**Background**

An agricultural machinery manufacturer wants an agricultural spraying quadcopter drone to sell through its dealers. Its customers are contractors who treat small, wet or steep fields that a tractor can't enter. Crews work from a small trailer and fly dozens of short sorties a day. The manufacturer buys complete aircraft and reopens the price every year.

**Goals**

- Carry 16 litres (16 kg) of spray liquid.
- Deliver 5 litres a minute, shared evenly over the width, with the droplet size adjustable in flight independently of the flow.
- Give 760 N of full thrust, for gusts with a full tank.
- Hover with a full tank on no more than 5.1 kW at 44.4 V, the voltage of the crews' field chargers.
- Hover full for 6 minutes and land with a fifth of the charge left.
- Let one gloved person exchange the liquid and the battery within a minute, without tools.
- Hold a track within 10 cm, follow the ground and notice obstacles ahead.

**Constraints**

- Volume: 6,000 aircraft a year.
- Mass ready to fill, with battery: 22.5 kg at most.
- Trailer space: 1.45 m by 1.45 m with the propellers off.
- Rough landings: one foot may take the full weight without lasting bend.
- Environment: dust, sun, pesticides and a daily wash with a hose.
- Factory cost: 2,400 dollars without the battery. Where price and the last kilogram conflict, the supplier must show the trade.

**Design reasoning**

**Loads from sixteen litres**

1. *Load cases.* The brief allows 22.5 + 16 = 38.5 kg, or 378 N: 94 N a rotor in hover. Full thrust is 190 N a rotor. My parts add up to more than the limit, about 26.3 kg ready to fill by estimate, so I also check at 42 kg, which is within 1% of the full total: 412 N, or 103 N a rotor.

**Balance while the tank empties**

2. *Tank in the middle, battery behind.* The liquid is the load that changes, so it hangs between the rotors. At the battery's place, 184 mm behind the middle, it would shift the balance by 16 × 184 / 38.5 = 76 mm during a sortie. The nose, with radar and flight computer, offsets part of the battery's weight.

3. *Tank through the frame.* Standing on the deck, a tank with the opening's plan of about 0.04 m² would be 0.4 m tall. Mine drops through and ends 58 mm above the ground. It is one blow-moulded HDPE piece with a hollow handle.

4. *Two thin decks.* The frame is two 3 mm plates of 6061-T6, 50 mm apart, with the arm clamps and moulded shear walls between them. Per width, their second moment is 2 × 3 × 26.5² = 4,200 mm³, against 18 mm³ for one 6 mm plate of equal mass.

**Arms that need not fold**

5. *Fixed arms.* Rotor axes 1,103 mm apart leave 189 mm between 914 mm propellers. Without propellers the aircraft measures about 1.29 by 1.28 m, so it fits the trailer unfolded. Hinges would add play and flexing cables for width that nobody needs. The price is sixteen propeller screws per trip.

6. *Aluminium tube.* The arms are 40 × 1.5 mm tubes of 7075-T6. A rear arm sees 190 N × 655 mm = 124 N m at its clamp, or 74 MPa. At its antenna holes it sees 94 N m on a weaker section, about 80 MPa before the holes' local peak. Yield is near 500 MPa. The rotor end rises about 7 mm. Carbon tubes of this size would save some 0.6 kg of 1.4 kg; the price aim speaks against them, the missed mass for them.

**Lift and yaw**

7. *Direct drive.* An 85 rpm/V outrunner reaches 3,770 rpm unloaded at 44.4 V; full thrust needs about 3,300. A gearbox would add a wearing part in dust. Hover needs an estimated 4.5 N m at 42 kg, against 5.6 N m rated. Full thrust needs 4.5 × 190 / 103 = 8.3 N m. A stator 22 mm long would peak at 8 N m and stop at about 730 N, so mine is 25 mm long: 8 × 25 / 22 = 9 N m, for 76 g more a motor. Two 6001 bearings carry the shaft, and a retainer under the lower one passes the lift into the die-cast base.

8. *Leaning motors.* Each motor leans 2° about its arm. In hover at 42 kg this gives 103 N × sin 2° = 3.6 N sideways, about 2.7 N m of extra yaw torque per rotor. A peg in the tube sets the angle.

9. *Nylon propellers.* They are moulded in PA6-GF30 for the price aim, with steel sleeves under the hub screws. Carbon would be lighter. The blades' root stress, fatigue and creep in damp nylon must be worked out before release.

10. *Controllers in the pods.* A central controller would send three 38 A phase leads down each arm. Under the motor, two 28 A supply leads suffice, and the turning bell draws air through the pod, past the finned sink.

**Droplets and even flow**

11. *Spinning discs.* Pressure nozzles tie droplet size to flow. A 64 mm disc under each rotor sets it by speed. At 16,000 rpm, flinging 0.024 kg/s takes 0.024 × 1,675 × 0.032² = 0.041 N m; the motor gives 0.05, which must also cover the shaft seal's drag, still to be measured.

12. *One peristaltic pump per disc.* A single pump with a manifold would share the flow by hose resistance, which differs front to rear. Four pumps meter by turns, and a pinched tube shuts the line at rest. At 3.6 ml a turn and 400 rpm they would give 5.8 l/min if the rollers took up no room in the tubes. Each needs an estimated 0.6 N m, the gear motor's rating; its peak is 0.8.

**Exchange with gloves on**

13. *Both loads lift out upward.* A funnel guides the tank's spigot into a floating socket, where a pin lifts the valve ball 5.5 mm. Lifting the tank shuts the valve. The battery slides on tapered rails onto a six-blade connector, under a thumb latch. Its shoulders carry its weight, not the plug.

14. *Pack size.* Twelve cells of 18 Ah hold 799 Wh.

**Water, pesticide and rough ground**

15. *Sealing.* Power, spray and speed-control boards are potted. The flight case and battery have gaskets and breather membranes. Hose, supply and data run inside the arms.

16. *Navigation.* Two RTK antennas stand on the rear arms, about 24 mm clear of the blade tips. One radar looks forward and one down.

17. *Spring legs.* Bent 6 mm strips of 6061-T6 need no cast joints. With 412 N on one front foot, the knee sees 412 × 125 / 264 = 195 MPa, plus twist from the offset toe, against 276 MPa.

**Making 6,000 a year**

- Stamped: decks, gussets, bulkhead, pump bracket, flight lid. Laser-cut and bent: legs.
- Sawn and drilled: arm tubes, skids, pillars. Extruded: battery case.
- Die-cast with draft, then drilled, tapped or turned as each needs: clamps, motor mounts, bases, bells, sinks, flight case.
- Injection-moulded: covers, pods, pump parts, propellers, battery ends and holders.
- Rubber: moulded feet, battery bumpers, glands and hatch; flat gaskets cut from sheet.
- Bought: motor windings and magnets, bearings, disc and pump motors, cells, connector, radars, antennas, hoses, fasteners.

**Assembly and service**

1. Build arms with motor, controller and one pod shell; build pumps, tank, battery and potted modules on the bench.
2. On the lower deck fit legs, skids, feet, boards, tank guide, walls and pumps.
3. Lay the arms in their clamps and bolt on the upper deck.
4. Fit battery holders, forward radar, flight computer and trims; plug in, then leak-test.
5. Pot the controllers, close the pods and fit the discs; add canopy, cheeks and the nose with the ground radar.
6. Drop in tank and battery, fit the latch, check directions, and mount the propellers last.

For service, the valve unscrews with its dip hose and strainer. With the tank out, a rubber hatch opens over the power board.

**Check against the brief**

- 16 litres: to be tested by filling the first moulded tank.
- 5 l/min: missed. A pump's three rollers each shut its tube over about 21°, which leaves at most 5.8 × (360 − 3 × 21) / 360 = 4.8 l/min. The pumps need wider tubes or more speed, and gear motors with torque to spare.
- Even flow and droplet size: to be tested.
- 760 N: to be tested; it needs an estimated 8.3 N m a motor, and the peak is 9, a margin of 8%. The speed takes 3,300 / 85 = 38.8 V before losses, so the pack's sag at full thrust must be worked out too. Full thrust draws 116 × (190 / 98)^1.5 = 313 A, or 78 A a rotor. A limit of 74 A would cut it short, so the controllers are set to 85 A each. Together that is 340 A, so the connector is a type for 350 A peak.
- 5.1 kW: missed. 116 A × 44.4 V is 5.15 kW at 98 N a rotor; at 103 N it is about 5.5 kW. Meeting the mass limit should cure it: 5.15 × (94 / 98)^1.5 = 4.8 kW. That is only about a twentieth under the limit, so it must be measured in hover.
- 6 minutes: to be tested; 0.8 × 799 Wh / 5.5 kW gives 7.0 minutes.
- Exchange within a minute: to be timed.
- Track, ground and obstacles: to be tested.
- 22.5 kg: missed by about 3.8 kg, still to be weighed. Aluminium and nylon instead of carbon are part of it, and the longer stators and magnets are 0.3 kg of it. Carbon arms return 0.6 kg, if they are insulated from the wet die-cast clamps and the controllers, which now warm the tubes, pass a heat test. The other 3.2 kg must come out of propellers, decks, castings and the pack, which at 4.8 kW would last 0.8 × 799 Wh / 4.8 kW = 8 minutes. A weight list must show that they can give it, priced per kilogram for the buyer.
- Trailer: met, 1.29 by 1.28 m.
- One-foot landing: to be drop-tested.
- Dust, sun, pesticide and washing: to be tested.
- 2,400 dollars: not costed; a priced parts list is still to be made. Aluminium tubes and decks, nylon propellers, bent legs and the one-piece tank serve it.
- 6,000 a year: not shown; cycle times and tool lives are to be worked out.

Weak spots: losing one rotor loses the aircraft. The flight computer holds it inside a set boundary, and the crew must keep everyone, themselves included, out of that and of a margin, still to be worked out from its speed and height, until the rotors stop. Full thrust draws about 313 A, twice what the connector carries for long, so it may last only seconds. Blown fuses drop the aircraft. At 157 A each, two 100 A fuses could blow, so they are 200 A types, which must still be tested to clear a short in an arm. The lift motors have no fuses, only current limits. Heat losses in the switches are estimates, to be measured in hover. Some moulds shut off within 2° of their pull and will wear there, and some short inside corners at bosses are still sharp; both need redrawing before the moulds are cut.

**Too heavy, and a rotor away from falling**

The model that follows still has its aluminium arms and all of its surplus mass. That mass, the pumps' missing flow, the blades' strength, the margin round the boundary and the fuses' test hold up its release; the buyer's choice on price settles only where the kilograms come out.

design.py (build123d, millimetres) builds the pieces and their assembly, and ends with product, the parts list, where each made piece names the folder of its shop programs. Its other words: bodies: what moves as one, the first standing still; joins: how the copies of a body hold; joints: a tree, each at 0 in the pose drawn; stops: copies that meet at the end of a range; followers: pushed along until they touch; springs: their two ends; order: each copy with the way it comes from, and how far; show: about six seconds of the product at work; limbs: a latch, tab or flap that bends as part of its piece; carries: the load of its use; yearly: how many are made in a year; spec: the ratings, loads, sizes and flows of such a product; drives: what moves each axis; tools: tool points with their payload; balances: it walks, flies, swims or balances; harnesses: wires and cables with their ends, holds and runs, cut to length. Part 1 of 4:

FILE: design.py
"""Crop-spraying quadcopter, 16 litres. The nose points to -y, and the aircraft's left is +x."""

import math
from functools import cache

from build123d import *


COVE, THIN_COVE, TIP_COVE = 1.2, 0.8, 0.5  # inside corners of the mouldings: half the wall, or what the piece next to them leaves

# Rotors and arms
WHEELBASE = 1560
ROTOR_XY = WHEELBASE / 2 / math.sqrt(2)
ARM_Z = 250
ARM_D, ARM_WALL = 40, 1.5
FRONT_SWEEP, REAR_SWEEP = 38, 58  # from the x axis
FRONT_ROOT, REAR_ROOT = 600, 735  # from the rotor axis to the tube's inner end
ARM_TIP = 14  # the tube runs on past the rotor axis
MOTOR_LEAN = 2
POD_PEG = 5  # sets the lean
# name, heading of the arm, root, lean about the arm, hand of the propeller, angle of its blades
ARMS = [("front right", 180 + FRONT_SWEEP, FRONT_ROOT, MOTOR_LEAN, 1, 79),
        ("front left", -FRONT_SWEEP, FRONT_ROOT, -MOTOR_LEAN, -1, 62),
        ("rear left", REAR_SWEEP, REAR_ROOT, MOTOR_LEAN, 1, 94),
        ("rear right", 180 - REAR_SWEEP, REAR_ROOT, -MOTOR_LEAN, -1, 86)]

# Propeller, in the pod's frame: x outward along the arm, z on the rotor axis, origin on the arm's axis
HUB_D, HUB_TOP, PILOT_D, HUB_CIRCLE, HUB_PLATE = 34, 92, 10, 24, 1.5
CROWN_D, CROWN_TOP = 14, 97
SLEEVE, SLEEVE_HOLE = (6.48, 4.3), 6.4  # takes the clamp of a hub screw: outside, bore
# radius, chord, pitch angle, thickness, height of the mid-chord
BLADE = [(8, 24, 0, 6.5, 86), (30, 29, 4, 6.5, 86.5), (55, 36, 12, 6.5, 87), (85, 56, 18, 6.4, 86.5), (120, 74, 20.5, 6.3, 85), (165, 73, 17.5, 6.2, 86), (215, 66, 14.5, 6, 88),
         (270, 58, 12.5, 5.5, 89), (325, 49, 11.5, 4.7, 91), (380, 41, 10.3, 3.8, 92), (425, 31, 9, 2.8, 93), (445, 24, 9, 2.2, 94), (457, 14, 9, 1.7, 94)]  # about 98 N at 2400 rpm, 190 N at 3300
BLADE_EDGE, BLADE_CAMBER = 1.0, 0.035

# Pod. A facet is three of its corners; the other side is its mirror image
POD_WALL = 2
POD_TOP, POD_FLOOR, POD_END = 31, -49, -80
POD = [[(0, 0, 30), (40, 0, 30), (0, 40, 29)], [(46, 0, 30), (84, 0, 22), (46, 40, 29)], [(0, 37, 29), (0, 54, 18), (40, 54, 18)], [(0, 54, 18), (40, 54, 18), (0, 53, -17)],
       [(0, 53, -17), (40, 53, -17), (0, 47, -31)], [(0, 0, -32), (40, 0, -32), (0, 47, -31)], [(56, 0, -29), (40, 0, -32), (56, 40, -28)], [(84, 0, 21), (56, 0, -27), (83, 40, 21)],
       [(83, 41, 21), (61, 54, 18), (42, 53, -17)], [(-57, 0, 0), (-57, 0, 20), (-56, 40, 0)], [(-56, 42, 0), (-49, 54, 0), (-49, 54, 18)]]
POD_SUMP = [[(0, 0, -15), (20, 0, -15), (0, 20, -15)], [(0, 0, POD_FLOOR), (20, 0, POD_FLOOR), (0, 50, POD_FLOOR + 1)], [(0, 29, -48), (20, 29, -48), (0, 42, -31)], [(0, 44, -20), (20, 44, -20), (0, 44, 0)],
            [(32, 0, -49), (41, 0, -31), (40, 40, -31)], [(-41, 0, -49), (-51, 0, -31), (-50, 40, -31)], [(-53, 0, 0), (-53, 0, -20), (-52, 40, 0)]]
POD_COLLAR = [[(-40, 0, 0), (-40, 9, 0), (-40, 0, 9)], [(POD_END, 0, 0), (POD_END, 0, 9), (POD_END + 1, 50, 0)], [(POD_END, 24, 0), (POD_END, 24, 9), (-56, 31, 0)], [(0, 0, 29), (9, 0, 29), (0, 40, 28)], [(0, 0, -29), (9, 0, -29), (0, 40, -28)],
              *[facet for s in (1, -1) for facet in ([(POD_END, 0, 24 * s), (-56, 0, 28 * s), (-56, 40, 27 * s)], [(POD_END, 24, 10 * s), (POD_END, 10, 24 * s), (-56, 31, 11 * s)])]]
POD_SCREW = (7, -22)  # x, z
BUMPER = [(0, -3), (37.5, -2.3), (37.5, 17.3), (0, 18)]  # y, z
BUMPER_BACK, BUMPER_FRONT, BUMPER_SCREW = 62, 89, (67, 11)
LENS = [(0, -9), (32, -8.4), (35, 8.4), (0, 9)]
LAMP = Plane((63, 0, -15), (0, 1, 0), (48, 0, -28))  # the pod's slanted end
LAMP_DEPTH, LAMP_HOLES, LENS_SCREW = 9, [(21, 0), (-21, 0)], (3, -10.5)
RECESS, RECESS_FLOOR = [(74.5, 16), (62.5, 16), (46, -12.5), (58, -12.5)], 42  # x, z; y

# Lift motor
BELL_D, BELL_LOW, BELL_TOP, BELL_WEB, BELL_VENTS = 96, 32, 77, 3.5, 30
MAGNET_D, MAGNET_BORE, MAGNET_Z = 91, 83, (36, 65)
STATOR_D, TOWER_D, STATOR_Z = 82, 36, (38, 63)
BASE_D, BASE_Z, BASE_CIRCLE, TOWER_TOP = 72, 26, 52, 66
SHAFT_D, BEARING_D, BEARING_W, BEARING_Z = 12, 28, 8, (30, 56)  # bearing 6001
WAVE_D, WAVE_BORE, WAVE_T, WAVE_H = 27.6, 23, 0.3, 1.4  # its wave washer, 3.4 high when free
COLLAR_D, COLLAR_H, SHAFT_TOP, SHAFT_PRESS = 14, 2, 90, 0.04
INNER_SPACER, OUTER_SPACER = (16, 12.4), (27, 24)  # outside, bore
SADDLES, SADDLE_Y, SPLIT = (-42, 7), 27, 0.5  # the clamp on the tube
MOUNT_PLATE, CAP_Z, CAP_SEAT = 4, -24.5, -10
LEADS_AT = (-17, 29)
PCB, ESC_TOP, BRIDGE_Y = 1.6, -28, 15
ESC_PLAN, ESC_HOLES = [(-44, -34), (25, -34), (34, -25), (34, 34), (-44, 34)], [(-39, 29), (10, 29), (-10, -6)]
BRIDGE_X, FET_PITCH, CHIMNEY = -11, 10.8, (13, 10)  # the hose passes the potting in a chimney: outside, bore
SINK_FLOOR, SINK_LOW, SINK_EAR, SINK_SCREWS = -31.8, -33.6, 2.5, [(x, y) for x in (-40, 17) for y in (39.5, -39.5)]
GAP_PAD, GAP_PAD_SQUEEZED = (64, 13, 1), 0.8

# Atomizer
ATOMIZER_D, ATOMIZER_FLANGE, ATOMIZER_SHOULDER, ATOMIZER_FLOOR, ATOMIZER_LOW = 33, -52, -66, -97, -114
ATOMIZER_SCREWS = [(x, y) for x in (18, -18) for y in (18, -18)]
SPINNER_D, SPINNER_L, SPINNER_SCREWS = 28, 52, [(0, 9.5), (0, -9.5)]
DISC_D, DISC_Z, DISC_HUB, DISC_NUT, DISC_RIBS = 64, -116.5, -106, -120, 36
DISC_WASHER, WELL_DRAIN = (9, 4.3, 0.8), (2.5, -95.7)  # ISO 7089 M4; d, z
HOSE_D, HOSE_X, INLET_X, INLET_Z = 8, -23, -17.5, -108

# Head
COVER_WALL = 2.5
# y, height of the crown, seam x and z, crease x and z, x of the skirt 10 below SKIRT_Z
CANOPY = [(-486, 258, 66, 255, 71, 251, 73), (-468, 280, 73, 276, 80, 268, 83), (-448, 299, 86, 291, 95, 279, 99), (-420, 321, 101, 307, 113, 290, 118), (-390, 340, 108, 325, 124, 301, 131),
          (-355, 358, 106, 345, 130, 314, 141), (-320, 372, 99, 362, 133, 326, 146), (-275, 385, 88, 378, 134, 339, 149), (-230, 393, 77, 388, 133, 349, 150), (-180, 398, 66, 395, 130, 358, 150)]
SKIRT_Z = 240
CANOPY_EDGE = [(-500, 272), (-466, 272), (-417, 297), (-341, 283), (-272, 281), (-270, 309), (-224, 324), (-238, 345), (-192, 356), (-192, 420), (-500, 420)]  # y, z
HEAD = [[(0, -469, 272), (74, -467, 272), (0, -433, 200)], [(76, -467, 272), (80, -431, 200), (111, -417, 297)], [(111, -417, 297), (138, -341, 282), (138, -332, 230)],
        [(138, -341, 282), (146, -273, 280), (140, -334, 230)], [(140, -334, 230), (134, -326, 190), (146, -284, 230)], [(134, -326, 190), (115, -369, 167), (139, -292, 188)],
        [(0, -433, 200), (70, -433, 200), (0, -372, 167)], [(0, -372, 167), (70, -372, 167), (0, -272, 164)], [(0, 0, 320), (9, 0, 320), (0, 9, 320)], [(0, -250, 0), (9, -250, 0), (0, -250, 9)]]
NOSE_EDGE = [(-500, 271.5), (-466, 271.5), (-417, 296.5), (-341, 282.5), (-334, 230), (-326, 198), (-326, 191), (-364, 167), (-366, 150), (-500, 150)]
CHEEK_EDGE = [(-340.5, 282.2), (-326, 282.2), (-273, 280.5), (-284, 228), (-292, 188), (-346, 172.7), (-347.5, 176.4), (-325.5, 190.7), (-325.5, 198), (-333.5, 230)]
SCOOP_FLOOR = [(110, -416, 290), (122, -350, 275), (95, -400, 183)]
SCOOP = [(-440, 283), (-350, 272), (-335, 198), (-368, 177), (-440, 168)]  # y, z
CHIN = [[(0, -439, 198), (70, -438, 198), (0, -435, 178)], [(0, -435, 178), (70, -434, 178), (0, -422, 164)], [(0, 0, 164), (9, 0, 164), (0, 9, 164)], [(84, -420, 198), (84, -390, 198), (81, -420, 164)],
        [(74, -438, 198), (84, -426, 198), (81, -422, 164)], [(0, -380, 178), (70, -380, 178), (0, -398, 164)], [(0, -380, 178), (70, -380, 178), (0, -379, 198)], [(0, 0, 215), (9, 0, 215), (0, 9, 215)]]
TRIM = [(-270, 284), (-268, 308), (-222, 323), (-236, 344), (-180, 351), (-108, 308), (-102, 284)]  # y, z
TRIM_PANEL = [(-216, 325), (-227, 340), (-181, 346), (-113, 305), (-111, 296), (-160, 296), (-176, 314)]
TRIM_X, TRIM_LEAN, TRIM_DIMPLE = 151, 9, (-203, 335)

# Tank
TANK_WALL, TANK_SEAT, TANK_BLEND, SUMP_BLEND = 2.2, 285, 3, 2.5
TANK_FRONT = [[(0, -186, 397), (70, -186, 395), (0, 20, 388)], [(70, -186, 395), (132, -138, 341), (153, -38, 350)], [(122, -186, 300), (153, -38, 300), (153, -38, 350)],
              [(0, -188, 300), (0, -188, 390), (120, -185, 300)], [(0, 0, TANK_SEAT + 1), (0, -99, TANK_SEAT + 1), (150, 0, TANK_SEAT + 3)], [(0, 70, 300), (0, 70, 390), (150, 15, 300)], [(156, 0, 0), (156, 9, 0), (156, 0, 9)]]
TANK_REAR = [[(168, 0, 0), (168, 9, 0), (168, 0, 9)], [(168, -52, 300), (168, -52, 360), (100, -80, 300)], [(168, 32, 300), (168, 32, 360), (78, 128, 300)], [(0, 130, 300), (0, 130, 360), (78, 128, 300)],
             [(168, -52, 366), (168, 32, 372), (110, 32, 380)], [(0, 0, 382), (0, 50, 382), (110, 0, 380)], [(0, 60, 382), (0, 130, 369), (110, 60, 379)], [(0, 0, TANK_SEAT - 2), (0, 99, TANK_SEAT - 2), (150, 0, TANK_SEAT)],
             [(168, 0, 298), (168, 30, 298), (156, 0, TANK_SEAT)], [(0, -90, 0), (9, -90, 0), (0, -90, 9)]]
TANK_PLAN = [(0, -47), (112, -45), (132, -22), (132, 58), (68, 125), (0, 127)]  # the half of what hangs through the frame
TANK_SUMP = [[(0, 0, 58), (0, 9, 58), (50, 0, 59)], [(24, 0, 58), (24, 90, 58), (132, 0, 90)], [(0, 50, 58), (0, -47, 102), (112, -47, 106)], [(0, 0, 330), (9, 0, 330), (0, 9, 330)]]
HANDLE = [(-172, 374), (-101, 436), (66, 388)]  # y, z
HANDLE_W, HANDLE_H = 36, 26
HANDLE_ROOTS = [[(-165, 370), (-112, 370), (-112, 426), (-165, 381)], [(-24, 370), (62, 370), (62, 390), (-24, 416)]]  # y, z
NECK_Y, NECK_Z, NECK_LEAN = 90, 399, 12
CAP_D, CAP_H, NECK_D = 56, 22.5, 49
NECK_TOP, GASKET, SQUEEZED, SIEVE_RIM = 15, 2, 1.6, 1.8  # a gasket on each side of the sieve's rim
NECK_PITCH, CAP_BORE = 4, 51.7
VALVE_Y, SPIGOT_D, SPIGOT_LOW, BALL_D, BALL_Z, BALL_LIFT, VALVE_TOP = -160, 25, 251.5, 12, 262.5, 5.5, 294
VALVE_THREAD, VALVE_PITCH, VALVE_RELIEF, SEAL_GROOVE = 24, 2, (21.5, 3.5), (20.4, 256.5, 260.5)  # the relief: d, length; the groove, for an O-ring 20 x 3: d, from, to
SOCKET_FLOOR, SOCKET_BARBS, FUNNEL = 247, 6.5, (38, 10)  # the funnel: mouth, depth
SUMP = (0, 80, 60.6)
TANK_PADS, HEEL_Z = {9: (76, -140), 3: (107, 115)}, 302  # height: place; the rear pads lie under the tank's heels, behind its centre of mass at any filling
CATCH_Y, CATCH_Z, CATCH_SCREWS = -185, 303, [(10, -200), (-10, -200)]  # floor and lower edge of the groove in the tank's front

# Frame: two plates with the arm clamps between them
PLATE, LOW_DECK, TOP_DECK = 3, 225, 275  # the faces that look at each other
UNDER, OVER = LOW_DECK - PLATE, TOP_DECK + PLATE
CLAMP_L, CLAMP_BOLTS, PEG_D = 80, [(x, y) for x in (8, 72) for y in (27, -27)], 6
PILLAR, PILLARS_AT = (10, 6), [(104, 244), (80, 280), (30, 280)]  # outside, bore
WAIST = [(164, -208), (199, -86), (235, -23), (178, 15), (166, 54)]
TOP_PLAN = [(72, -441), (100, -385), (124, -332), (137, -274), (149, -269), (149, -232), *WAIST, (114, 247), (84, 292)]
LOW_PLAN = [(60, -342), (104, -272), (128, -256), (156, -280), (191, -266), (172, -214), *WAIST[1:], (121, 228), (140, 258), (108, 292)]
BAY = [(90, 131), (90, 229), (83, 236)]  # the battery's opening
WALLS = {"side": ((161, -186), (186, -98)), "tail": ((158, 48), (116, 212)), "rear": ((66, 267), (-66, 267))}  # end screws
BULKHEAD_Y, BRACKET, NOSE_SCREWS, BULKHEAD_SCREWS = -385, 2, [(35, 206), (-35, 206)], [(55, -370), (-55, -370)]
RADAR_Z, RADAR_SCREWS = 244, [(45, 244), (-45, 244)]
CANOPY_SCREWS, INSERT = [(60, -432), (-60, -432), (118, -322), (-118, -322), (124, -293), (-124, -293)], (6, 5, 8)
INSERT_HOLE, INSERT_DEPTH = 5.7, 9.5  # for M5 heat-set inserts, 0.3 under their knurl
TRIM_SCREWS, CHIN_SCREWS = [(128, -262), (126, -135)], [(55, -394), (-55, -394)]
SOCKET_SCREWS = [(28, VALVE_Y), (-28, VALVE_Y)]
HATCH, HATCH_AT = (180, 65), (0, -93.5)  # over the power board
HOLDER, HOLDER_TOP = [(147, 68), (107, 220), (90, 220), (90, 124), (135, 72)], [(60, 366), (100, 362), (225, 329)]
HOLDER_WALL, DETENT = 3, (174, 288)  # y, z
RAIL = [(87, 156.6), (82.4, 161.2), (82.4, 206.8), (87, 211.4)]  # runs in the battery's flute with 0.4 of play
PLUNGER_X, PLUNGER_D, PLUNGER_L, PIN_D, PIN_OUT, SEAT_D = 83.4, 12, 28, 6, 3.4, 6.5  # the two keep the battery from rattling, with about 25 N
LEAD_IN, SHOULDER_X = (6, 20), 97  # the guides' taper, and the reach of the battery's shoulders

# Boards
POWER_AT, POWER_HOLES = (0, -99), [(x, y) for x in (26, -26) for y in (34, -14)]
SPRAY_AT, SPRAY_HOLES = (0, -295), [(x, y) for x in (40, -40) for y in (30, -30)]
POWER_PLAN, SPRAY_PLAN = [(28, -46), (50, -18), (76, -18), (76, 40)], [(45, -35), (45, 35)]  # halves
BOARD_Z, TRAY_FLOOR, TRAY_TOP, TRAY_POST = UNDER + 10, -2.1, 5.5, 6.6  # the trays' heights are from the board's underside
FLIGHT_AT, FLIGHT_HOLES = (0, -290), [(x, y) for x in (38, -38) for y in (26, -26)]
CASE_W, CASE_L, CASE_H, FLIGHT_POSTS, DAMPER_H = 104, 70, 17, 9, 10
POST_DRILL, POST_THREAD, LID_DRILL, LID_THREAD = 7, 5.5, 9, 7.5  # blind, so that the case's floor stays shut
DAMPERS = [(x, y) for x in (59, -59) for y in (24, -24)]
LID_T, LID_EAR, LID_SCREWS = 2, 4, [(x, y) for x in (48, -48) for y in (26, -26)] + [(0, CASE_L / 2), (0, -CASE_L / 2)]
BREATHER_D, BREATHER_T, BREATHER_HOLE = 10, 0.3, 5  # lets air, but no water, into the flight case and the battery
CASE_Z, LID_TOP = OVER + DAMPER_H, CASE_H + SQUEEZED + LID_T
# Where leads and plugs meet each board, in its own frame
ESC_PORTS = {"supply": (30, 1), "motor": LEADS_AT, "can": (28.5, -18.5), "lamp": (28.5, 15.5), "disc": (18.9, -27.5)}
ESC_SOCKETS = {"can": (8.3, 7.2), "disc": (8.6, 9.2), "lamp": (8.6, 11.2)}  # JST JWPF of two, three and four ways
ESC_CANS, ESC_COIL, ESC_PARTS = [(-29, -27), (-17.5, -27), (-6, -27), (19.8, -7.6), (21, 28)], (9.2, -16.5), 2.5  # the last is the height of the other parts
POWER_PORTS = {"plus": (8, 27), "minus": (44, 27), "flight": (-12, -10), "spray": (4, -25), "data": (-62, 28)}
ARM_PORTS = [((-34.4, -34), 90 + FRONT_SWEEP, (-39, -8)), ((34.4, -34), -90 - FRONT_SWEEP, (37, -8)), ((73, 2), -90, (52, -8)), ((-73, 2), 90, (-54, -8))]  # supply, its angle, CAN
SPRAY_INLET, PUMP_PORTS = (-2, 6), [(x, 27) for x in (-26, 26, 9, -9)]
POWER_CANS, POWER_COIL, SPRAY_CAN, SPRAY_COIL = [(-42, 18), (50, 12)], (-10.3, 15), (-33, 4), (-20.3, -15)
TALL_PARTS = {"sealed 2": (7, 8.1), "sealed 4": (11, 8.4), "sealed 6": (12.8, 9.8), "can": (10.5, 10.5), "coil": (6, 6), "XT90": (20.8, 26)}  # what stands through the potting
FLIGHT_PORTS = {"supply": (0, 24), "obstacle radar": (-12, -24), "ground radar": (12, -24)}
AERIAL_PORTS, AERIAL_SOCKET, AERIAL_RISE = (26, 14), 1.25, 11  # x and height of the U.FL sockets, and how far out from each its lead passes the lid
BMS_LEADS, BMS_TAPS = [("VBAT", (57, 0)), ("GND", (-55, 28)), ("PACK", (-15, 28)), ("RETURN", (-32, 28))], (-39, -25)
LEAD_HOLE, WIRE_HOLE, WIRE_PITCH, PHASE_HOLE, PHASE_PITCH = 7, 3, 8.8, 3.6, 12
VOLTS, ARM_AMPS, PHASE_AMPS, DISC_AMPS, PUMP_AMPS, PACK_AMPS = 44.4, 28, 38, 2, 0.8, 116  # in hover with a full tank

# Landing gear
FOOT_X, FOOT_Y, FOOT_D, FOOT_H, FOOT_BOLTS = 242, (-215, 280), 60, 21, 9
LEG_T, SKID_W, LEG_R, KNEE_R = 6, 20, 20, 30
# where it leaves the frame, heading, knee (out, z), y of the heel, its two edges at the hip and at the knee, width of the toe at the heel
LEGS = {"front": ((178, -282), -70, (84, 140), -284, [(38, -19), (25, -19)], 28), "rear": ((140, 280), 45, (150, 76), 362, [(28, -28), (18, -18)], 26)}
LEG_FLANGE = (45, 38, 2)  # on a rear thigh: its angle, and its depth at the hip and at the knee
LEG_TABS = {"front": [(158, -197), (100, -154), (57, -209), (113, -255)], "rear": [(20, 291), (20, 270), (92, 242), (97, 227)]}  # under the arm's clamp, and under the pillars
LEG_WINDOW, LEG_BOLT = [(137, -208), (102, -180), (83, -205), (118, -233)], {"front": (171, -258), "rear": (119, 259)}

# Antennas
ANTENNA_AT, RADOME, WHIP, ANTENNA_SCREWS = 495, [(19, 0.4), (13.5, 113)], [(18, 0.4), (17, 31), (9.6, 37), (8.4, 108)], [(0, 26), (0, -26)]
HELIX_LOW, ANTENNA_EARS = 50, (4, 10)

# Pumps, in their own frame: z on the shaft, the ports toward +y
PUMP_X, PUMP_Y, PUMP_Z = 66, -76, (139, 194)
RACE_D, RACE_H, RACE_END, RACE_WALL, PUMP_MID = 46, 25, 34, 3, 14
TUBE_D, TUBE_BORE, ROLLER_D, ROLLER_W, ROLLER_CIRCLE = 9.6, 6.4, 14, 14, 27  # 3.6 ml a turn; two walls of 1.6 are squeezed to 2.5
TUBE_R = (RACE_D - TUBE_D) / 2
PUMP_SCREWS, GEARBOX_SCREWS = [(21, -21), (-21, -21), (0, 26)], [(x, y) for x in (9.9, -9.9) for y in (9.9, -9.9)]
GEARMOTOR_D, GEARMOTOR_L, GEAR_BOSS, GEAR_SHAFT, GEAR_FLAT = 36, 58, 22, 8, 7

# Battery, about its own middle
BATTERY_Y, BATTERY_W, BATTERY_L = 184, 172, 96
BATTERY_LOW, CASE_LOW, CASE_TOP, BATTERY_TOP = 86, 94, 332, 357
BATTERY_SCREWS = [(x, y) for x in (79, -79) for y in (41, -41)]
FOAM_W, FOAM_T, STOP_D, STOP_H = 3, 1.5, 7.4, 1  # a gasket at each end of the case, and the collars round the screws that set its squeeze
CASE_ENDS = (CASE_LOW + STOP_H, CASE_TOP - STOP_H)
BREATHER_AT, SCREW_SEAL, SCREW_SEAL_T = [(77, 31)], (7, 4.5), 1  # bonded seal M4: outside, bore
CELLS, BMS_Z, BMS_HOLES = (146, 82, 182), 290, [(x, y) for x in (68, -68) for y in (30, -30)]
SWITCH_X, SPREADER_W, SPREADER_T, SPREADER_PAD = 16, 50, 2.5, 0.5  # the pack's switch and the channel that takes its heat to the case
SPREADER_HOLES, SPREADER_SCREWS = [(-3, -28), (-3, 4), (35, -26), (35, 28)], [(4, 304), (28, 304)]  # x, y in the board; x, z in the case
PLUG_Y, PLUG_Z, PLUG_SCREWS, DOCK_SCREWS = 254, 300, 24, 44
PLUG_FLOAT, PLUG_TERMINALS = 1, {"PACK": 12, "RETURN": -8, "CAN": -27}  # the housings stay apart; x of the terminals
DOCK_TERMINALS, LUG_T = {"VBAT": (19, 270), "GND": (-1, 258)}, 1.5  # x, z
LATCH_SCREWS, BUTTON_AT = [(14.5, 284), (-14.5, 284)], (-54, 30)


ADD, CUT, KEEP = Mode.ADD, Mode.SUBTRACT, Mode.INTERSECT
CENTRE = [(0, 0)]
UP, DOWN, LEFT, RIGHT, FORE, AFT = (0, 0, 1), (0, 0, -1), (1, 0, 0), (-1, 0, 0), (0, -1, 0), (0, 1, 0)


def polar(r, angle):
    return r * math.cos(math.radians(angle)), r * math.sin(math.radians(angle))


def bolt_circle(d, count, start=0):
    return [polar(d / 2, start + 360 * k / count) for k in range(count)]


def corners(x, y):
    return [(x, y), (-x, y), (-x, -y), (x, -y)]


def both_sides(points):
    """The points and their mirror images across x = 0, in order round an outline."""
    return [*points, *[(-p[0], *p[1:]) for p in reversed(points) if p[0]]]


def inset(points, by):
    """A polygon with every side moved inward."""
    ring = [Vector(*p) for p in points]
    turn = math.copysign(1, sum(a.cross(b).Z for a, b in zip(ring, ring[1:] + ring[:1])))
    normals = [Vector(0, 0, turn).cross(b - a).normalized() for a, b in zip(ring, ring[1:] + ring[:1])]
    return [tuple(p + (m + n) * (by / (1 + m.dot(n))))[:2] for p, m, n in zip(ring, normals[-1:] + normals, normals)]


def outline(points, r=0):
    """A closed sketch through the points, with corners of radius r."""
    with BuildSketch(mode=Mode.PRIVATE) as sketch:
        with BuildLine():
            Polyline(*points, close=True)
        make_face()
        if r:
            fillet(sketch.vertices(), r)
    return sketch.face()


def prism(points, z0, z1, r=0, draft=0, mode=ADD, on=Plane.XY):
    """Extrudes a polygon from z0 to z1; draft narrows it on the way."""
    if draft:
        lean = abs(z1 - z0) * math.tan(math.radians(draft))
        return loft([on.offset(z0) * outline(points, r), on.offset(z1) * outline(inset(points, lean), r)], ruled=True, mode=mode)
    return extrude(on.offset(z0) * outline(points, r), z1 - z0, dir=on.z_dir, mode=mode)


def pad(w, l, z0, z1, at=CENTRE, r=0, draft=0, mode=ADD, on=Plane.XY):
    """Rectangular bosses, or pockets."""
    with BuildPart(mode=Mode.PRIVATE) as one:
        prism(corners(w / 2, l / 2), z0, z1, r, draft)
    add([on.location * Pos(x, y) * one.part for x, y in at], mode=mode)


def post(d, z0, z1, at=CENTRE, draft=0, mode=ADD, on=Plane.XY):
    """Round bosses, d across at z0; draft narrows them toward z1."""
    h = abs(z1 - z0)
    feet = [Plane(on.from_local_coords((x, y, z0)), on.x_dir, on.z_dir * math.copysign(1, z1 - z0)) for x, y in at]
    add([Solid.make_cone(d / 2, d / 2 - h * math.tan(math.radians(draft)), h, f) if draft else Solid.make_cylinder(d / 2, h, f) for f in feet], mode=mode)


def hole(d, z0, z1, at=CENTRE, draft=0, on=Plane.XY):
    post(d, z0, z1, at, draft, CUT, on)


def turned(profile, mode=ADD, on=Plane.XY):
    """Revolves a profile of (r, z) about the plane's normal."""
    return revolve(on * (Plane.XZ * outline(profile)), Axis(on.origin, on.z_dir), mode=mode)


def tool(feature, *sizes, end=None, cove=COVE, **more):
    """A feature as a body of its own; the rim of the face that looks toward end is rounded."""
    with BuildPart(mode=Mode.PRIVATE) as body:
        feature(*sizes, **more)
        if end:
            fillet(max(body.faces(), key=lambda face: face.normal_at().dot(Vector(end))).edges(), cove)
    return body.part


def face_at(body, z):
    return min(body.faces().filter_by(Plane.XY), key=lambda face: abs(face.center().Z - z))


def plane_of(facet, inside):
    """The plane through three corners, facing away from a point inside."""
    a, b, c = map(Vector, facet)
    normal = (b - a).cross(c - a).normalized()
    return Plane(a, z_dir=normal if normal.dot(a - Vector(inside)) > 0 else -normal)


def faceted(facets, inside, r, wall=0, flip=(-1, 1, 1)):
    """A block cut by facets and their mirror images, its edges rounded to r; with wall, the room inside it."""
    block = Solid.make_box(800, 800, 800, Plane(Vector(inside) - Vector(400, 400, 400)))
    for facet in facets:
        for points in (facet, [tuple(v * s for v, s in zip(p, flip)) for p in facet]) if flip else [facet]:
            block = block.split(plane_of(points, inside).offset(-r), Keep.BOTTOM)
    return block.clean().offset_3d([], r - wall)


def mirrored(points):
    return [*points, *[(-p[0], *p[1:]) for p in points]]


def shifted(points, by):
    return [(x + by[0], y + by[1]) for x, y in points]


def spot(place, *point):
    """A point of a placed frame, in the product's frame."""
    return [round(v, 3) for v in (place * Pos(*point)).position]


def way(place, *direction):
    return [round(v, 6) for v in (place * Pos(*direction)).position - place.position]


def blank(points, r=0, holes=(), windows=()):
    """A flat blank: its outline, holes as (d, places), and windows."""
    with BuildSketch(mode=Mode.PRIVATE) as flat:
        add(outline(points, r))
        for d, places in holes:
            with Locations(*places):
                Circle(d / 2, mode=CUT)
        for window in windows:
            add(window, mode=CUT)
    return flat.face()


def window(w, l, at, r=4, angle=0):
    return Pos(*at) * Rot(0, 0, angle) * outline(corners(w / 2, l / 2), r)


def bend(a, b, angle, radius, t):
    return {"from": list(a), "to": list(b), "angle": angle, "radius": radius, "k": 0.38 if radius <= t else 0.43 if radius <= 3 * t else 0.5}


def allowance(angle, radius, t):
    return math.radians(abs(angle)) * (radius + bend((), (), angle, radius, t)["k"] * t)


def fold(flat, t, bends, base):
    """Thickens a blank and bends it."""
    zones = []
    for b in bends:
        p, q, half = Vector(*b["from"]), Vector(*b["to"]), allowance(b["angle"], b["radius"], t) / 2
        across = (q - p).normalized().cross(Vector(0, 0, 1)) * half
        zones.append((b, p, q, across, Face(Wire.make_polygon([p - across, q - across, q + across, p + across]))))
    panels = list((flat - [z[-1] for z in zones]).faces())
    nearest = lambda point: min(panels, key=lambda f: f.distance_to(point))
    todo = [(nearest(Vector(*base)), Location())]
    while todo:
        panel, place = todo.pop()
        add(place * Solid.extrude(panel, (0, 0, t)))
        for zone in [z for z in zones if min(panel.distance_to((z[1] + z[2]) / 2 + z[3] * s) for s in (1, -1)) < 1e-4]:
            zones.remove(zone)
            b, p, q, across, _ = zone
            across = across if panel.distance_to((p + q) / 2 - across) < 1e-4 else -across
            up = Vector(0, 0, t)
            axis = Axis(p - across + Vector(0, 0, t + b["radius"] if b["angle"] > 0 else -b["radius"]), across.cross(up) * b["angle"])
            add(place * Solid.revolve(Face(Wire.make_polygon([p - across, q - across, q - across + up, p - across + up])), abs(b["angle"]), axis))
            swing = Pos(axis.position) * Location((0, 0, 0), axis.direction, abs(b["angle"])) * Pos(-axis.position - across * 2)
            todo.append((nearest((p + q) / 2 + across), place * swing))


# ---------------------------------------------------------------- outer bodies

@cache
def pod_body(wall=0):
    with BuildPart() as body:
        hull, sump, collar = (faceted(facets, inside, 2.6, wall, (1, -1, 1)) for facets, inside in ((POD, (0, 0, 0)), (POD_SUMP, (0, 0, -30)), (POD_COLLAR, (-60, 0, 0))))
        add(hull)
        if wall:
            add(sump)
        else:
            blend_in(body, sump, THIN_COVE)
        add(collar)
        post(BELL_D - 2 * wall, 10, POD_TOP - wall)
        prism(both_sides([(0, POD_TOP - wall), (60, POD_TOP - wall - 0.7), (60, 40)]), -60, 60, mode=CUT, on=Plane.YZ)
    return body.part


def canopy_section(row, drop, shrink, seam):
    y, crown, seam_x, seam_z, crease_x, crease_z, skirt_x = row
    top, crease, hem = (seam_x - shrink / 2, seam_z - drop), (crease_x - shrink, crease_z - drop / 2), (skirt_x - shrink, SKIRT_Z - 10 - drop)
    groove = [(top[0] - 4, top[1] + 8 * (crown - seam_z) / seam_x), (top[0] - 2.2, top[1] - 1)] if seam else []
    side = [*groove, top, crease, hem]
    with BuildSketch(Plane.XZ.offset(-y), mode=Mode.PRIVATE) as section:
        with BuildLine():
            Polyline(*both_sides(side))
            ThreePointArc((-side[0][0], side[0][1]), (0, crown - drop), side[0])
        make_face()
    return section.sketch.face()


@cache
def canopy_body(wall=0):
    sections = []
    for k, row in enumerate(CANOPY):
        a, b = CANOPY[max(k - 1, 0)], CANOPY[min(k + 1, len(CANOPY) - 1)]
        rise, spread = (b[1] - a[1]) / (b[0] - a[0]), (b[4] - a[4]) / (b[0] - a[0])
        sections.append(canopy_section(row, wall * math.hypot(1, rise), wall * math.hypot(1, spread), not wall))
    with BuildPart() as body:
        loft(sections)
    return body.part


def laid_on(plane, points):
    """Points (y, z) carried along x onto a plane, in that plane's own coordinates."""
    n, o = plane.z_dir, plane.origin
    return [tuple(plane.to_local_coords(Vector(o.X - (n.Y * (y - o.Y) + n.Z * (z - o.Z)) / n.X, y, z)))[:2] for y, z in points]


@cache
def head_body(wall=0):
    with BuildPart() as body:
        add(faceted(HEAD, (0, -350, 240), 4, wall))
        for side in (1, -1):
            floor = plane_of([(x * side, y, z) for x, y, z in SCOOP_FLOOR], (0, -350, 240))
            scoop = tool(prism, inset(laid_on(floor, SCOOP), -wall), -wall, 40, 5 + wall, on=floor, end=None if wall else -floor.z_dir)
            add(scoop, mode=CUT)
            if wall:
                fillet([edge for edge in body.edges(Select.NEW) if floor.to_local_coords(edge @ 0.5).Z > 0], COVE)
        prism(inset(both_sides([(86, 185), (122, 140)]), -wall), 460, 240, 3 + wall, 0.6, CUT, Plane.XZ)  # the belly, between two fins
    return body.part


NECK = Plane((0, NECK_Y, NECK_Z), (1, 0, 0), (0, *polar(1, 90 - NECK_LEAN)))


def neck_thread(root, crest, start, turns):
    """A coarse right-hand rib from the radius root to the radius crest, sunk 0.4 into its wall."""
    foot, flank = root + math.copysign(0.4, root - crest), crest + math.copysign(0.15, root - crest)
    with BuildPart():
        with BuildLine() as path:
            Helix(NECK_PITCH, NECK_PITCH / 2, root, (0, 0, start))
        half_turn = sweep(Plane.XZ * outline([(foot, start - 1.35), (flank, start - 0.55), (crest, start), (flank, start + 0.55), (foot, start + 1.35)]), path.line, is_frenet=True)
    return [Pos(0, 0, k * NECK_PITCH / 2) * Rot(0, 0, 30 + 180 * k) * half_turn for k in range(round(2 * turns))]


def blend_in(body, more, r):
    """Adds more to the body under way, and rounds the edges where they meet."""
    before = body.part
    add(more)
    fillet(new_edges(before, more, combined=body.part).sort_by(SortBy.LENGTH, reverse=True), r)


@cache
def tank_body(wall=0):
    walls = [[(*a, 100), (*a, 200), (*b, 100)] for a, b in zip(TANK_PLAN, TANK_PLAN[1:])]
    with BuildPart(NECK) as boss:
        with BuildSketch(NECK.offset(-wall)):
            with Locations((0, -8)):
                RectangleRounded(108 - 2 * wall, 90 - 2 * wall, 34 - wall)
        extrude(amount=-45)
        fillet(boss.faces().sort_by(Axis(NECK.origin, NECK.z_dir))[-1].edges(), 8 - wall)
    halves = ((TANK_FRONT, (0, -80, 330), 7, -50), (TANK_REAR, (0, 30, 330), 11, -75), (walls + TANK_SUMP, (0, 40, 200), 12, -25))  # each runs out past the middle
    front, rear, sump = (faceted([*facets, [(x, 0, 0), (x, 9, 0), (x, 0, 9)]], inside, r, wall, None) for facets, inside, r, x in halves)
    with BuildPart() as body:
        add(rear)
        blend_in(body, boss.part, TANK_BLEND + wall)
        blend_in(body, front, TANK_BLEND + wall)
        blend_in(body, sump, SUMP_BLEND + wall)
        for root in HANDLE_ROOTS:
            sides = [[(0, *a), (9, *a), (0, *b)] for a, b in zip(root, root[1:] + root[:1])]
            blend_in(body, faceted([*sides, [(HANDLE_W / 2 - 0.5, *p) for p in root[:3]]], (0, root[1][0] - 20, 378), 6, wall), TANK_BLEND + wall)
        with BuildLine(Plane.YZ) as path:
            FilletPolyline(*HANDLE, radius=24)
        with BuildSketch(Plane(path.line @ 0, (1, 0, 0), path.line % 0)):
            RectangleRounded(HANDLE_W - 2 * wall, HANDLE_H - 2 * wall, 9 - wall)
        sweep(path=path.line)
        x, y = TANK_PADS[3]
        heel = [[(x + 9, 0, 0), (x + 9, 9, 0), (x + 9, 0, 9)], [(60, 0, 0), (60, 9, 0), (60, 0, 9)], [(0, 60, 0), (9, 60, 0), (0, 60, 9)], [(x, y + 9, 0), (x, y + 9, 9), (0, y + 11, 0)],
                [(x, 0, HEEL_Z), (x, 9, HEEL_Z), (0, 0, HEEL_Z - 1)], [(x, 0, HEEL_Z + 32), (x, 9, HEEL_Z + 32), (0, 0, HEEL_Z + 42)]]
        blend_in(body, faceted(heel, (90, 100, HEEL_Z + 15), 4.5, wall, None), SUMP_BLEND + wall)
        groove = [(CATCH_Y - 9, CATCH_Z - 9), (CATCH_Y, CATCH_Z), (CATCH_Y, CATCH_Z + 3), (CATCH_Y - 9, CATCH_Z + 21)]
        prism(inset(groove, -wall), -1, 140, 1 + wall, mode=CUT, on=Plane.YZ)  # for the catch
        split(bisect_by=Plane.YZ)
        mirror(about=Plane.YZ)
        if wall:
            blend_in(body, Solid.make_cylinder(NECK_D / 2 - wall - 0.15, NECK_TOP + wall + 10, NECK.offset(-10)), wall + 1.3)
        else:
            post(NECK_D, -10, NECK_TOP, on=NECK)
            add([NECK.location * rib for rib in neck_thread(NECK_D / 2, NECK_D / 2 + 0.95, 5, 2)])
    return body.part


def blade_section(row, hand):
    """Points along the middle of an aerofoil, from its leading edge, and half its depth at each."""
    r, chord, pitch, thick, z = row
    along, up = Vector(0, *polar(1, pitch)), Vector(0, *polar(1, pitch + 90))
    for f in (0, 0.08, 0.2, 0.4, 0.6, 0.8, 1):
        p = along * chord * (0.42 - f) + up * chord * BLADE_CAMBER * 4 * f * (1 - f)
        yield Vector(r, p.Y * hand, z + p.Z), Vector(0, 0, (BLADE_EDGE + (thick - BLADE_EDGE) * 3.2 * f ** 0.7 * (1 - f)) / 2), f


@cache
def blade_body(hand):
    sections = []
    for row in BLADE:
        middle, half, steps = zip(*blade_section(row, hand))
        upper, lower = [m + h for m, h in zip(middle, half)], [m - h for m, h in zip(middle, half)]
        sections.append(Face(Wire([Edge.make_spline(upper, parameters=list(steps)), Edge.make_line(upper[-1], lower[-1]), Edge.make_spline(lower, parameters=list(steps)), Edge.make_line(lower[0], upper[0])])))
    with BuildPart() as blade:
        loft(sections)
    return blade.part


def arm_place(arm):
    """x outward along the arm, origin where it meets the rotor axis."""
    x, y = polar(1, arm[1])
    return Pos(math.copysign(ROTOR_XY, x), math.copysign(ROTOR_XY, y), ARM_Z) * Rot(0, 0, arm[1])


def pod_place(arm):
    return arm_place(arm) * Rot(arm[3], 0, 0)


def rotor_place(arm):
    return pod_place(arm) * Rot(0, 0, arm[5])


# ---------------------------------------------------------------- standard parts

HEADS = {"ISO4762": {3: (5.5, 3), 4: (7, 4), 5: (8.5, 5)}, "ISO7380": {3: (5.7, 1.65), 4: (7.6, 2.2), 5: (9.5, 2.75), 6: (10.5, 3.3)}, "ISO10642": {3: (6.72, 1.86)}}
NUTS = {"ISO10511 M3": (5.5, 2.4, 4), "ISO7040 M5": (8, 4.7, 6.2), "DIN1587 M4": (7, 3.2, 8)}
CLINCH = {3: (6.3, 1.5, 4.2), 4: (7.9, 2, 5.4)}  # body, its height, shank


@cache
def make_screw(name):
    kind, size = name.split()
    d, length = map(float, size.lstrip("M").split("x"))
    r, (head, high) = d / 2, HEADS[kind][d] if kind in HEADS else (1.9 * d, 0.83 * d)
    tip = [(0, -length), (0.1 * d, -length), (r, 0.8 * d - length)] if kind == "TAPPING" else [(0, -length), (0.38 * d, -length), (r, 0.12 * d - length)]
    crown = {"ISO4762": [(1, 0), (1, 0.9), (0.9, 1)], "ISO7380": [(1, 0), (1, 0.15), (0.9, 0.4), (0.68, 0.75), (0.4, 1)], "TAPPING": [(1, 0), (1, 0.58), (0.65, 1)], "ISO10642": [(1, 0)]}[kind]
    top = crown[-1][1] * high
    with BuildPart() as screw:
        turned([*tip, (r, top - high), *[(head / 2 * u, high * v) for u, v in crown], (0, top)])
        if kind == "TAPPING":
            pad(d, 0.25 * d, top, top / 2, mode=CUT)
            pad(0.25 * d, d, top, top / 2, mode=CUT)
        else:
            prism(bolt_circle((0.9 if kind == "ISO4762" else 0.72) * d, 6), top, top - 0.55 * high, mode=CUT)
    return screw.part


@cache
def make_nut(name):
    d, (flats, high, top) = int(name[-1]), NUTS[name]
    with BuildPart() as nut:
        prism(bolt_circle(flats / math.cos(math.pi / 6), 6), 0, high)
        if name.startswith("DIN1587"):
            post(flats - 0.4, high, top - 3.3)
            with Locations((0, 0, top - 3.3)):
                Sphere(3.29)
        elif top:
            post(flats - 0.5, high, top, draft=18)
        hole(d, 0, 4.8 if name.startswith("DIN1587") else 9)
    return nut.part


@cache
def make_clinch_nut(d):
    body, high, shank = CLINCH[d]
    with BuildPart() as nut:
        turned([(d / 2, -0.9), (shank / 2, -0.9), (shank / 2, 0), (body / 2, 0), (body / 2, high), (d / 2, high)])
    return nut.part


@cache
def make_ring(outside, bore, z0, z1):
    with BuildPart() as ring:
        post(outside, z0, z1)
        if bore:
            hole(bore, z0, z1)
    return ring.part


def make_o_ring(bore, cord):
    with BuildPart() as ring:
        Torus((bore + cord) / 2, cord / 2)
    return ring.part


def make_block(w, l, z0, z1, r=2, holes=()):
    with BuildPart() as block:
        pad(w, l, z0, z1, r=r)
        for d, places in holes:
            hole(d, z0, z1, places)
    return block.part


def make_flat(flat, t):
    with BuildPart() as plate:
        extrude(flat, t, dir=(0, 0, 1))
    return plate.part


def other_hand(piece, about=Plane.YZ):
    with BuildPart() as twin:
        add(piece)
        mirror(about=about, mode=Mode.REPLACE)
    return twin.part


# ---------------------------------------------------------------- arms

def make_arm(which):
    root = which[2]
    with BuildPart() as arm:
        post(ARM_D, -root, ARM_TIP, on=Plane.YZ)
        hole(ARM_D - 2 * ARM_WALL, -root, ARM_TIP, on=Plane.YZ)
        for d, x, turn in arm_holes(which):
            hole(d, 0, ARM_D, [(x, 0)], on=Plane(Rot(turn, 0, 0)))
    return arm.part


def arm_holes(which):
    """For the hose, the motor mount's peg, the clamp's pegs and the antenna leads: d, x, and the turn about the tube from its top."""
    root, lean = which[2:4]
    through = [(PEG_D, CLAMP_L / 2 - root)] + [(10, -ANTENNA_AT)] * (root == REAR_ROOT)
    return [(18, HOSE_X - 2, 180), (POD_PEG, SADDLES[0], lean), *[(d, x, turn) for d, x in through for turn in (0, 180)]]


def make_front_right_arm():
    return make_arm(ARMS[0])


def make_front_left_arm():
    return make_arm(ARMS[1])


def make_rear_left_arm():
    return make_arm(ARMS[2])


def make_rear_right_arm():
    return make_arm(ARMS[3])


def make_arm_clamp(cast=False):
    """Half of an arm's socket; the peg pins the tube against turning and pulling out."""
    top, middle = TOP_DECK - ARM_Z, [(CLAMP_L / 2, 0)]
    with BuildPart() as clamp:
        post(ARM_D + 6, -1, CLAMP_L + 1, on=Plane.YZ)
        pad(CLAMP_L + 2, 80, 0, SPLIT + 3, middle)
        pad(CLAMP_L, 68, SPLIT, top, middle, 7, 2, KEEP)
        pad(6, 54, 2, top, [(x, 0) for x, _ in CLAMP_BOLTS[::2]], draft=1.5)
        post(12, 2, top, CLAMP_BOLTS, 1.5)
        hole(ARM_D, -1, CLAMP_L + 1, on=Plane.YZ)
        post(PEG_D - 0.1, ARM_D / 2 + 1, ARM_D / 2 - 3, middle, 4)
        hole(5 if cast else 5.5, SPLIT, top, CLAMP_BOLTS, 1.5 * cast)
    return clamp.part


GLAND = {"hose": (HOSE_D, (9.5, 0)), "supply": (9.2, (-9, 0)), "can": (1.9, (0, -11)), "aerials": (4.5, (0, 11))}


def make_arm_gland():
    with BuildPart() as gland:
        bore = ARM_D / 2 - ARM_WALL
        turned([(0, -3), (ARM_D / 2 - 0.3, -3), (ARM_D / 2 - 0.3, 0), (bore + 0.35, 0), (bore + 0.35, 6.5), (bore - 1, 8), (bore - 3, 8), (bore - 3.3, 1), (0, 1)], on=Plane.YZ)
        for d, at in GLAND.values():
            hole(d, -4, 2, [at], on=Plane.YZ)
    return gland.part


SADDLE_BOLTS = [(x, y) for x in SADDLES for y in (SADDLE_Y, -SADDLE_Y)]
BASE_SCREWS, HUB_SCREWS = bolt_circle(BASE_CIRCLE, 4, 45), bolt_circle(HUB_CIRCLE, 4, 45)


def lead_notch(z0, z1):
    pad(18, 24, z0, z1, [(LEADS_AT[0], LEADS_AT[1] + 8)], 3, 2, CUT)


def make_motor_mount(cast=False):
    under = BASE_Z - MOUNT_PLATE
    with BuildPart() as mount:
        prism([(-49, -34), (18, -34), (34, -16), (34, 16), (18, 34), (-49, 34)], BASE_Z, under, 6, 3)
        pad(6.5, 2 * SADDLE_Y, under, SPLIT, [(x, 0) for x in SADDLES], draft=1.5)
        post(10, under, SPLIT, SADDLE_BOLTS, 1.5)
        hole(ARM_D, -60, 30, on=Plane.YZ)
        post(POD_PEG - 0.05, ARM_D / 2 + 0.5, ARM_D / 2 - 2, [(SADDLES[0], 0)], 2)
        post(BEARING_D - 0.2, BASE_Z, BEARING_Z[0] - WAVE_H, draft=3)  # pilot, which also seats the wave washer
        hole(WAVE_BORE - 0.4, BEARING_Z[0] - WAVE_H, under, draft=4)
        lead_notch(under - 0.5, BASE_Z + 1)
        if cast:
            hole(3, SPLIT, 9, SADDLE_BOLTS, 1.5)
        else:
            hole(4.5, under, BASE_Z, BASE_SCREWS)
            hole(3.3, SPLIT, BASE_Z, SADDLE_BOLTS)
            hole(4, SPLIT, SPLIT + 12, SADDLE_BOLTS)
    return mount.part


POD_LUG, POD_INTAKE = 43, 24


def make_mount_cap(cast=False):
    """Clamps the mount on the tube, and passes heat from the speed controller's sink to it."""
    with BuildPart() as cap:
        pad(SADDLES[1] - SADDLES[0], 42, CAP_Z, CAP_Z + 3, [(sum(SADDLES) / 2, 0)], draft=3)
        pad(6.5, 2 * SADDLE_Y, CAP_Z, -SPLIT, [(x, 0) for x in SADDLES], draft=1.5)
        post(13, CAP_Z, -SPLIT, SADDLE_BOLTS, 1.5)
        pad(7.5, 14, CAP_Z, -18.5, [(POD_SCREW[0], s * (POD_LUG - 7)) for s in (1, -1)], draft=1)
        pad(7, 8, CAP_Z, CAP_Z + 3, [(SADDLES[0] - 3.2, 0)], draft=1)  # the gate's pad
        for x, y in SINK_SCREWS:
            w, l, middle = (8, 13, (x, y - math.copysign(3, y))) if x < 0 else (13, 7, (x - 2.5, y))
            pad(w, l, CAP_Z, -18.5, [middle], draft=1)
        hole(ARM_D, -60, 30, on=Plane.YZ)
        hole(14, CAP_Z + 3, CAP_Z, [(HOSE_X, 0)], 4)
        hole(8.6, CAP_Z, CAP_SEAT, SADDLE_BOLTS, 2)
        hole(5.2, CAP_SEAT, 0, SADDLE_BOLTS, 2)
        if not cast:
            hole(3, CAP_Z, -18.5, SINK_SCREWS)
            for s in (1, -1):
                hole(3, s * POD_LUG, s * (POD_LUG - 8), [POD_SCREW], on=Plane.XZ)
                hole(2.5, s * POD_LUG, s * (POD_LUG - 9.5), [POD_SCREW], on=Plane.XZ)
    return cap.part

# ---------------------------------------------------------------- lift motor and propeller

def make_motor_base(cast=False):
    seat, top = BEARING_Z[1] + BEARING_W, TOWER_TOP
    r, tower = BEARING_D / 2, TOWER_D / 2
    flange = [(BASE_D / 2, BASE_Z), (BASE_D / 2 - 0.2, BASE_Z + 4), (tower + 3, BASE_Z + 4), (tower + 2.2, BASE_Z + 5), (tower + 2, STATOR_Z[0])]
    with BuildPart() as base:
        if cast:
            turned([(r - 0.3, BASE_Z - 0.4), (BASE_D / 2 + 0.02, BASE_Z - 0.4), *flange[1:-1], (tower + 2, STATOR_Z[0] + 0.3), (tower + 0.8, STATOR_Z[0] + 0.3), (tower + 0.3, top), (r - 2.3, top), (r - 2.2, seat - 0.3), (r - 1.1, seat - 0.3)])
        else:
            turned([(r, BASE_Z + 0.5), (r + 0.5, BASE_Z), *flange, (tower - 0.02, STATOR_Z[0]), (tower - 0.02, top - 0.5), (tower - 0.52, top), (r - 2, top), (r - 2, seat), (r, seat)])
        post(9, BASE_Z + 3, BASE_Z + 9, BASE_SCREWS, 3)
        lead_notch(BASE_Z + 5, BASE_Z - 1)
        if not cast:
            hole(4, BASE_Z, BASE_Z + 9, BASE_SCREWS)
    return base.part


def make_stator():
    with BuildPart() as stator:  # 24 wound teeth
        post(STATOR_D, *STATOR_Z)
        turned([(31.5, STATOR_Z[0] - 2), (39, STATOR_Z[0] - 2), (39, STATOR_Z[1] + 3), (27, STATOR_Z[1] + 3), (27, STATOR_Z[0] + 1), (31.5, STATOR_Z[0] + 1)])
        with BuildSketch(Plane.XY.offset(STATOR_Z[0])):
            with PolarLocations(35, 24):
                Rectangle(18, 1.6)
        extrude(amount=30, mode=CUT)
        hole(TOWER_D, *STATOR_Z)
    return stator.part


def bell_vents():
    with BuildPart() as vents:
        with BuildPart(mode=Mode.PRIVATE) as vent:
            pad(11, 6, BELL_TOP + 0.5, BELL_TOP - 5.5, [(BELL_D / 2 - 2, 0)], draft=4)
        with PolarLocations(0, BELL_VENTS):
            add(vent.part)
    return vents.part


def make_bell(cast=False):
    r, web, nose, seat, bore = BELL_D / 2, BELL_TOP - BELL_WEB, BEARING_Z[1] + BEARING_W, MAGNET_D / 2 + 0.02, SHAFT_D / 2
    outside = [(r, BELL_LOW), (r - 0.6, BELL_TOP - 3), (r - 3, BELL_TOP)]
    inside = [(8.3, nose), (8.8, web - 1), (9.8, web), (seat - 2.8, web), (seat - 1.3, web - 1.5), (seat - 1, MAGNET_Z[1])]
    with BuildPart() as bell:
        if cast:
            turned([*outside, (bore - 0.8, BELL_TOP), (bore - 0.4, nose), *inside, (seat - 0.3, BELL_LOW)])
        else:
            turned([*outside, (bore, BELL_TOP), (bore, nose), *inside, (seat, MAGNET_Z[1]), (seat, BELL_LOW + 0.5), (seat + 0.5, BELL_LOW)])
        post(9, web + 1, TOWER_TOP + 1.5, HUB_SCREWS, 3)
        add(bell_vents(), mode=CUT)
        if not cast:
            hole(4, TOWER_TOP, BELL_TOP, HUB_SCREWS)
    return bell.part


SHAFT_LOW = BEARING_Z[0] + 0.8  # the retainer bears on the inner ring, not on the shaft


def make_motor_shaft():
    r, seat, collar = SHAFT_D / 2, BEARING_Z[1] + BEARING_W + 0.5, BELL_TOP + COLLAR_H
    with BuildPart() as shaft:
        turned([(0, SHAFT_LOW), (r - 0.5, SHAFT_LOW), (r, SHAFT_LOW + 0.5), (r, seat), (r + SHAFT_PRESS / 2, seat), (r + SHAFT_PRESS / 2, BELL_TOP - 2), (r - 0.3, BELL_TOP - 2), (r - 0.3, BELL_TOP), (COLLAR_D / 2, BELL_TOP),
                (COLLAR_D / 2, collar), (PILOT_D / 2 - 0.03, collar), (PILOT_D / 2 - 0.03, SHAFT_TOP - 0.5), (PILOT_D / 2 - 0.53, SHAFT_TOP), (0, SHAFT_TOP)])
        hole(4.2, SHAFT_LOW, SHAFT_LOW + 15)
        hole(5, SHAFT_LOW, SHAFT_LOW + 12)
    return shaft.part


def make_retainer():
    return make_ring(17, 5.5, 0, 2.5)


def make_wave_washer():
    rise = (WAVE_H - WAVE_T) / 2
    rims = [Edge.make_spline([(*polar(d / 2, a), rise + polar(rise, 3 * a)[0]) for a in range(0, 360, 10)], periodic=True) for d in (WAVE_BORE, WAVE_D)]
    with BuildPart() as washer:
        extrude(Face.make_surface_from_curves(*rims), WAVE_T, dir=(0, 0, 1))
    return washer.part


def make_inner_spacer():
    return make_ring(*INNER_SPACER, BEARING_Z[0] + BEARING_W, BEARING_Z[1])


def make_outer_spacer():
    return make_ring(*OUTER_SPACER, BEARING_Z[0] + BEARING_W, BEARING_Z[1])


def make_propeller(hand, cast):
    with BuildPart() as propeller:
        post(HUB_D, BLADE[0][4], BELL_TOP, draft=1.5)
        post(HUB_D, BLADE[0][4], HUB_TOP, draft=4)
        post(CROWN_D, HUB_TOP, CROWN_TOP, draft=4)
        with PolarLocations(0, 2):
            add(blade_body(hand))
        hole(HUB_D - 5, BELL_TOP, HUB_TOP - 3, draft=1)  # cored from below
        post(COLLAR_D + 2, HUB_TOP - 3, BELL_TOP + COLLAR_H + 0.3, draft=1)
        post(9.3, HUB_TOP - 3, BELL_TOP, HUB_SCREWS, 0.6)
        hole(PILOT_D + 0.3, BELL_TOP, CROWN_TOP - 3.5, draft=0.6)
        hole(SLEEVE_HOLE - 0.4 * cast, BELL_TOP, HUB_TOP, HUB_SCREWS, 0.6 * cast)
    return propeller.part


def make_propeller_ccw(cast=False):
    return make_propeller(1, cast)


def make_propeller_cw(cast=False):
    return make_propeller(-1, cast)


def make_propeller_plate():
    with BuildPart() as plate:
        post(HUB_D - 0.5, 0, HUB_PLATE)
        hole(CROWN_D + 0.3, 0, HUB_PLATE)
        hole(4.5, 0, HUB_PLATE, HUB_SCREWS)
    return plate.part


# ---------------------------------------------------------------- pod

SIDE = Plane.XZ  # x, z; depths along it are -y
CORNER_SCREWS = [BUMPER_SCREW, tuple(LAMP.from_local_coords((0, *LENS_SCREW)))[::2]]


@cache
def pod_room():
    with BuildPart() as room:
        add(pod_body(POD_WALL))
        prism(inset(RECESS, -POD_WALL - 0.3), -60, POD_WALL - RECESS_FLOOR, 4, 1, CUT, SIDE)
        hole(11, -58, -POD_LUG, [POD_SCREW], 1, SIDE)
        pad(7, 6, -45, -13, [(x, POD_FLOOR + 4) for x, _ in ATOMIZER_SCREWS[::2]], draft=0.6, mode=CUT, on=SIDE)
    return room.part


def pod_openings(past=8):
    with BuildPart() as openings:
        post(BELL_D - 12, POD_TOP - 5, POD_TOP + past)
        post(ARM_D + 0.4, POD_END - past, POD_END + 6, on=Plane.YZ)
        prism([(-31, -1), (13, -1), (12, 8), (-30, 8)], POD_FLOOR - past, POD_FLOOR + 3)  # for the hose
        post(SPINNER_D + 2, POD_FLOOR - past, POD_FLOOR + 3)
        prism([(-40, -1), (-33, -1), (-34.3, POD_INTAKE), (-38.7, POD_INTAKE)], POD_FLOOR - past, POD_FLOOR + 3)  # the bell draws air in here, past the sink's fins, and water runs out
        prism(inset(both_sides(BUMPER), -0.2), 66, 95, 2.2, on=Plane.YZ)
        prism(inset(both_sides(LENS), -0.2), -3.2, past, on=LAMP)
    return openings.part


@cache
def pod_shell(cast):
    with BuildPart() as shell:
        add(pod_body())
        add(pod_room(), mode=CUT)
        split(bisect_by=SIDE, keep=Keep.BOTTOM)
        add(pod_openings(), mode=CUT)
        prism(inset(RECESS, -0.3), -60, -RECESS_FLOOR, 2, 1, CUT, SIDE)
        hole(3.2, -RECESS_FLOOR, -36, CORNER_SCREWS, on=SIDE)
        pad(8, 2, -RECESS_FLOOR, -38, [(61.2 + 2.3 * k, 2 + 4 * k) for k in (-1, 0, 1)], mode=CUT, on=SIDE)  # vents
        hole(7, -58, -POD_LUG - 3, [POD_SCREW], 1, SIDE)
        hole(3.4, -POD_LUG - 3, -POD_LUG, [POD_SCREW], on=SIDE)
        if not cast:
            hole(2.3, POD_FLOOR - 1, POD_FLOOR + 8, ATOMIZER_SCREWS[::2])
    return shell.part


def make_left_pod_shell(cast=False):
    return pod_shell(cast)


def make_right_pod_shell(cast=False):
    return other_hand(pod_shell(cast), Plane.XZ)


def make_pod_bumper():
    lug = RECESS_FLOOR - POD_WALL
    with BuildPart() as bumper:
        prism(both_sides(BUMPER), BUMPER_BACK, BUMPER_FRONT, 2.5, 1, on=Plane.YZ)
        chamfer(bumper.faces().sort_by(Axis.X)[-1].edges(), 1.5)
        add(tool(prism, inset(both_sides(BUMPER), 2), BUMPER_BACK, BUMPER_FRONT - 2.2, 1, 1, on=Plane.YZ, end=LEFT, cove=THIN_COVE), mode=CUT)
        pad(4.4, 6.5, BUMPER_BACK, BUMPER_BACK + 8.5, mirrored([(lug - 2.2, BUMPER_SCREW[1])]), draft=0.5, on=Plane.YZ)
        pad(3, 7, BUMPER_FRONT - 2, BUMPER_BACK, mirrored([(lug - 5.2, BUMPER_SCREW[1])]), draft=0.5, on=Plane.YZ)
        hole(2.3, -lug, lug, [BUMPER_SCREW], on=SIDE)
    return bumper.part
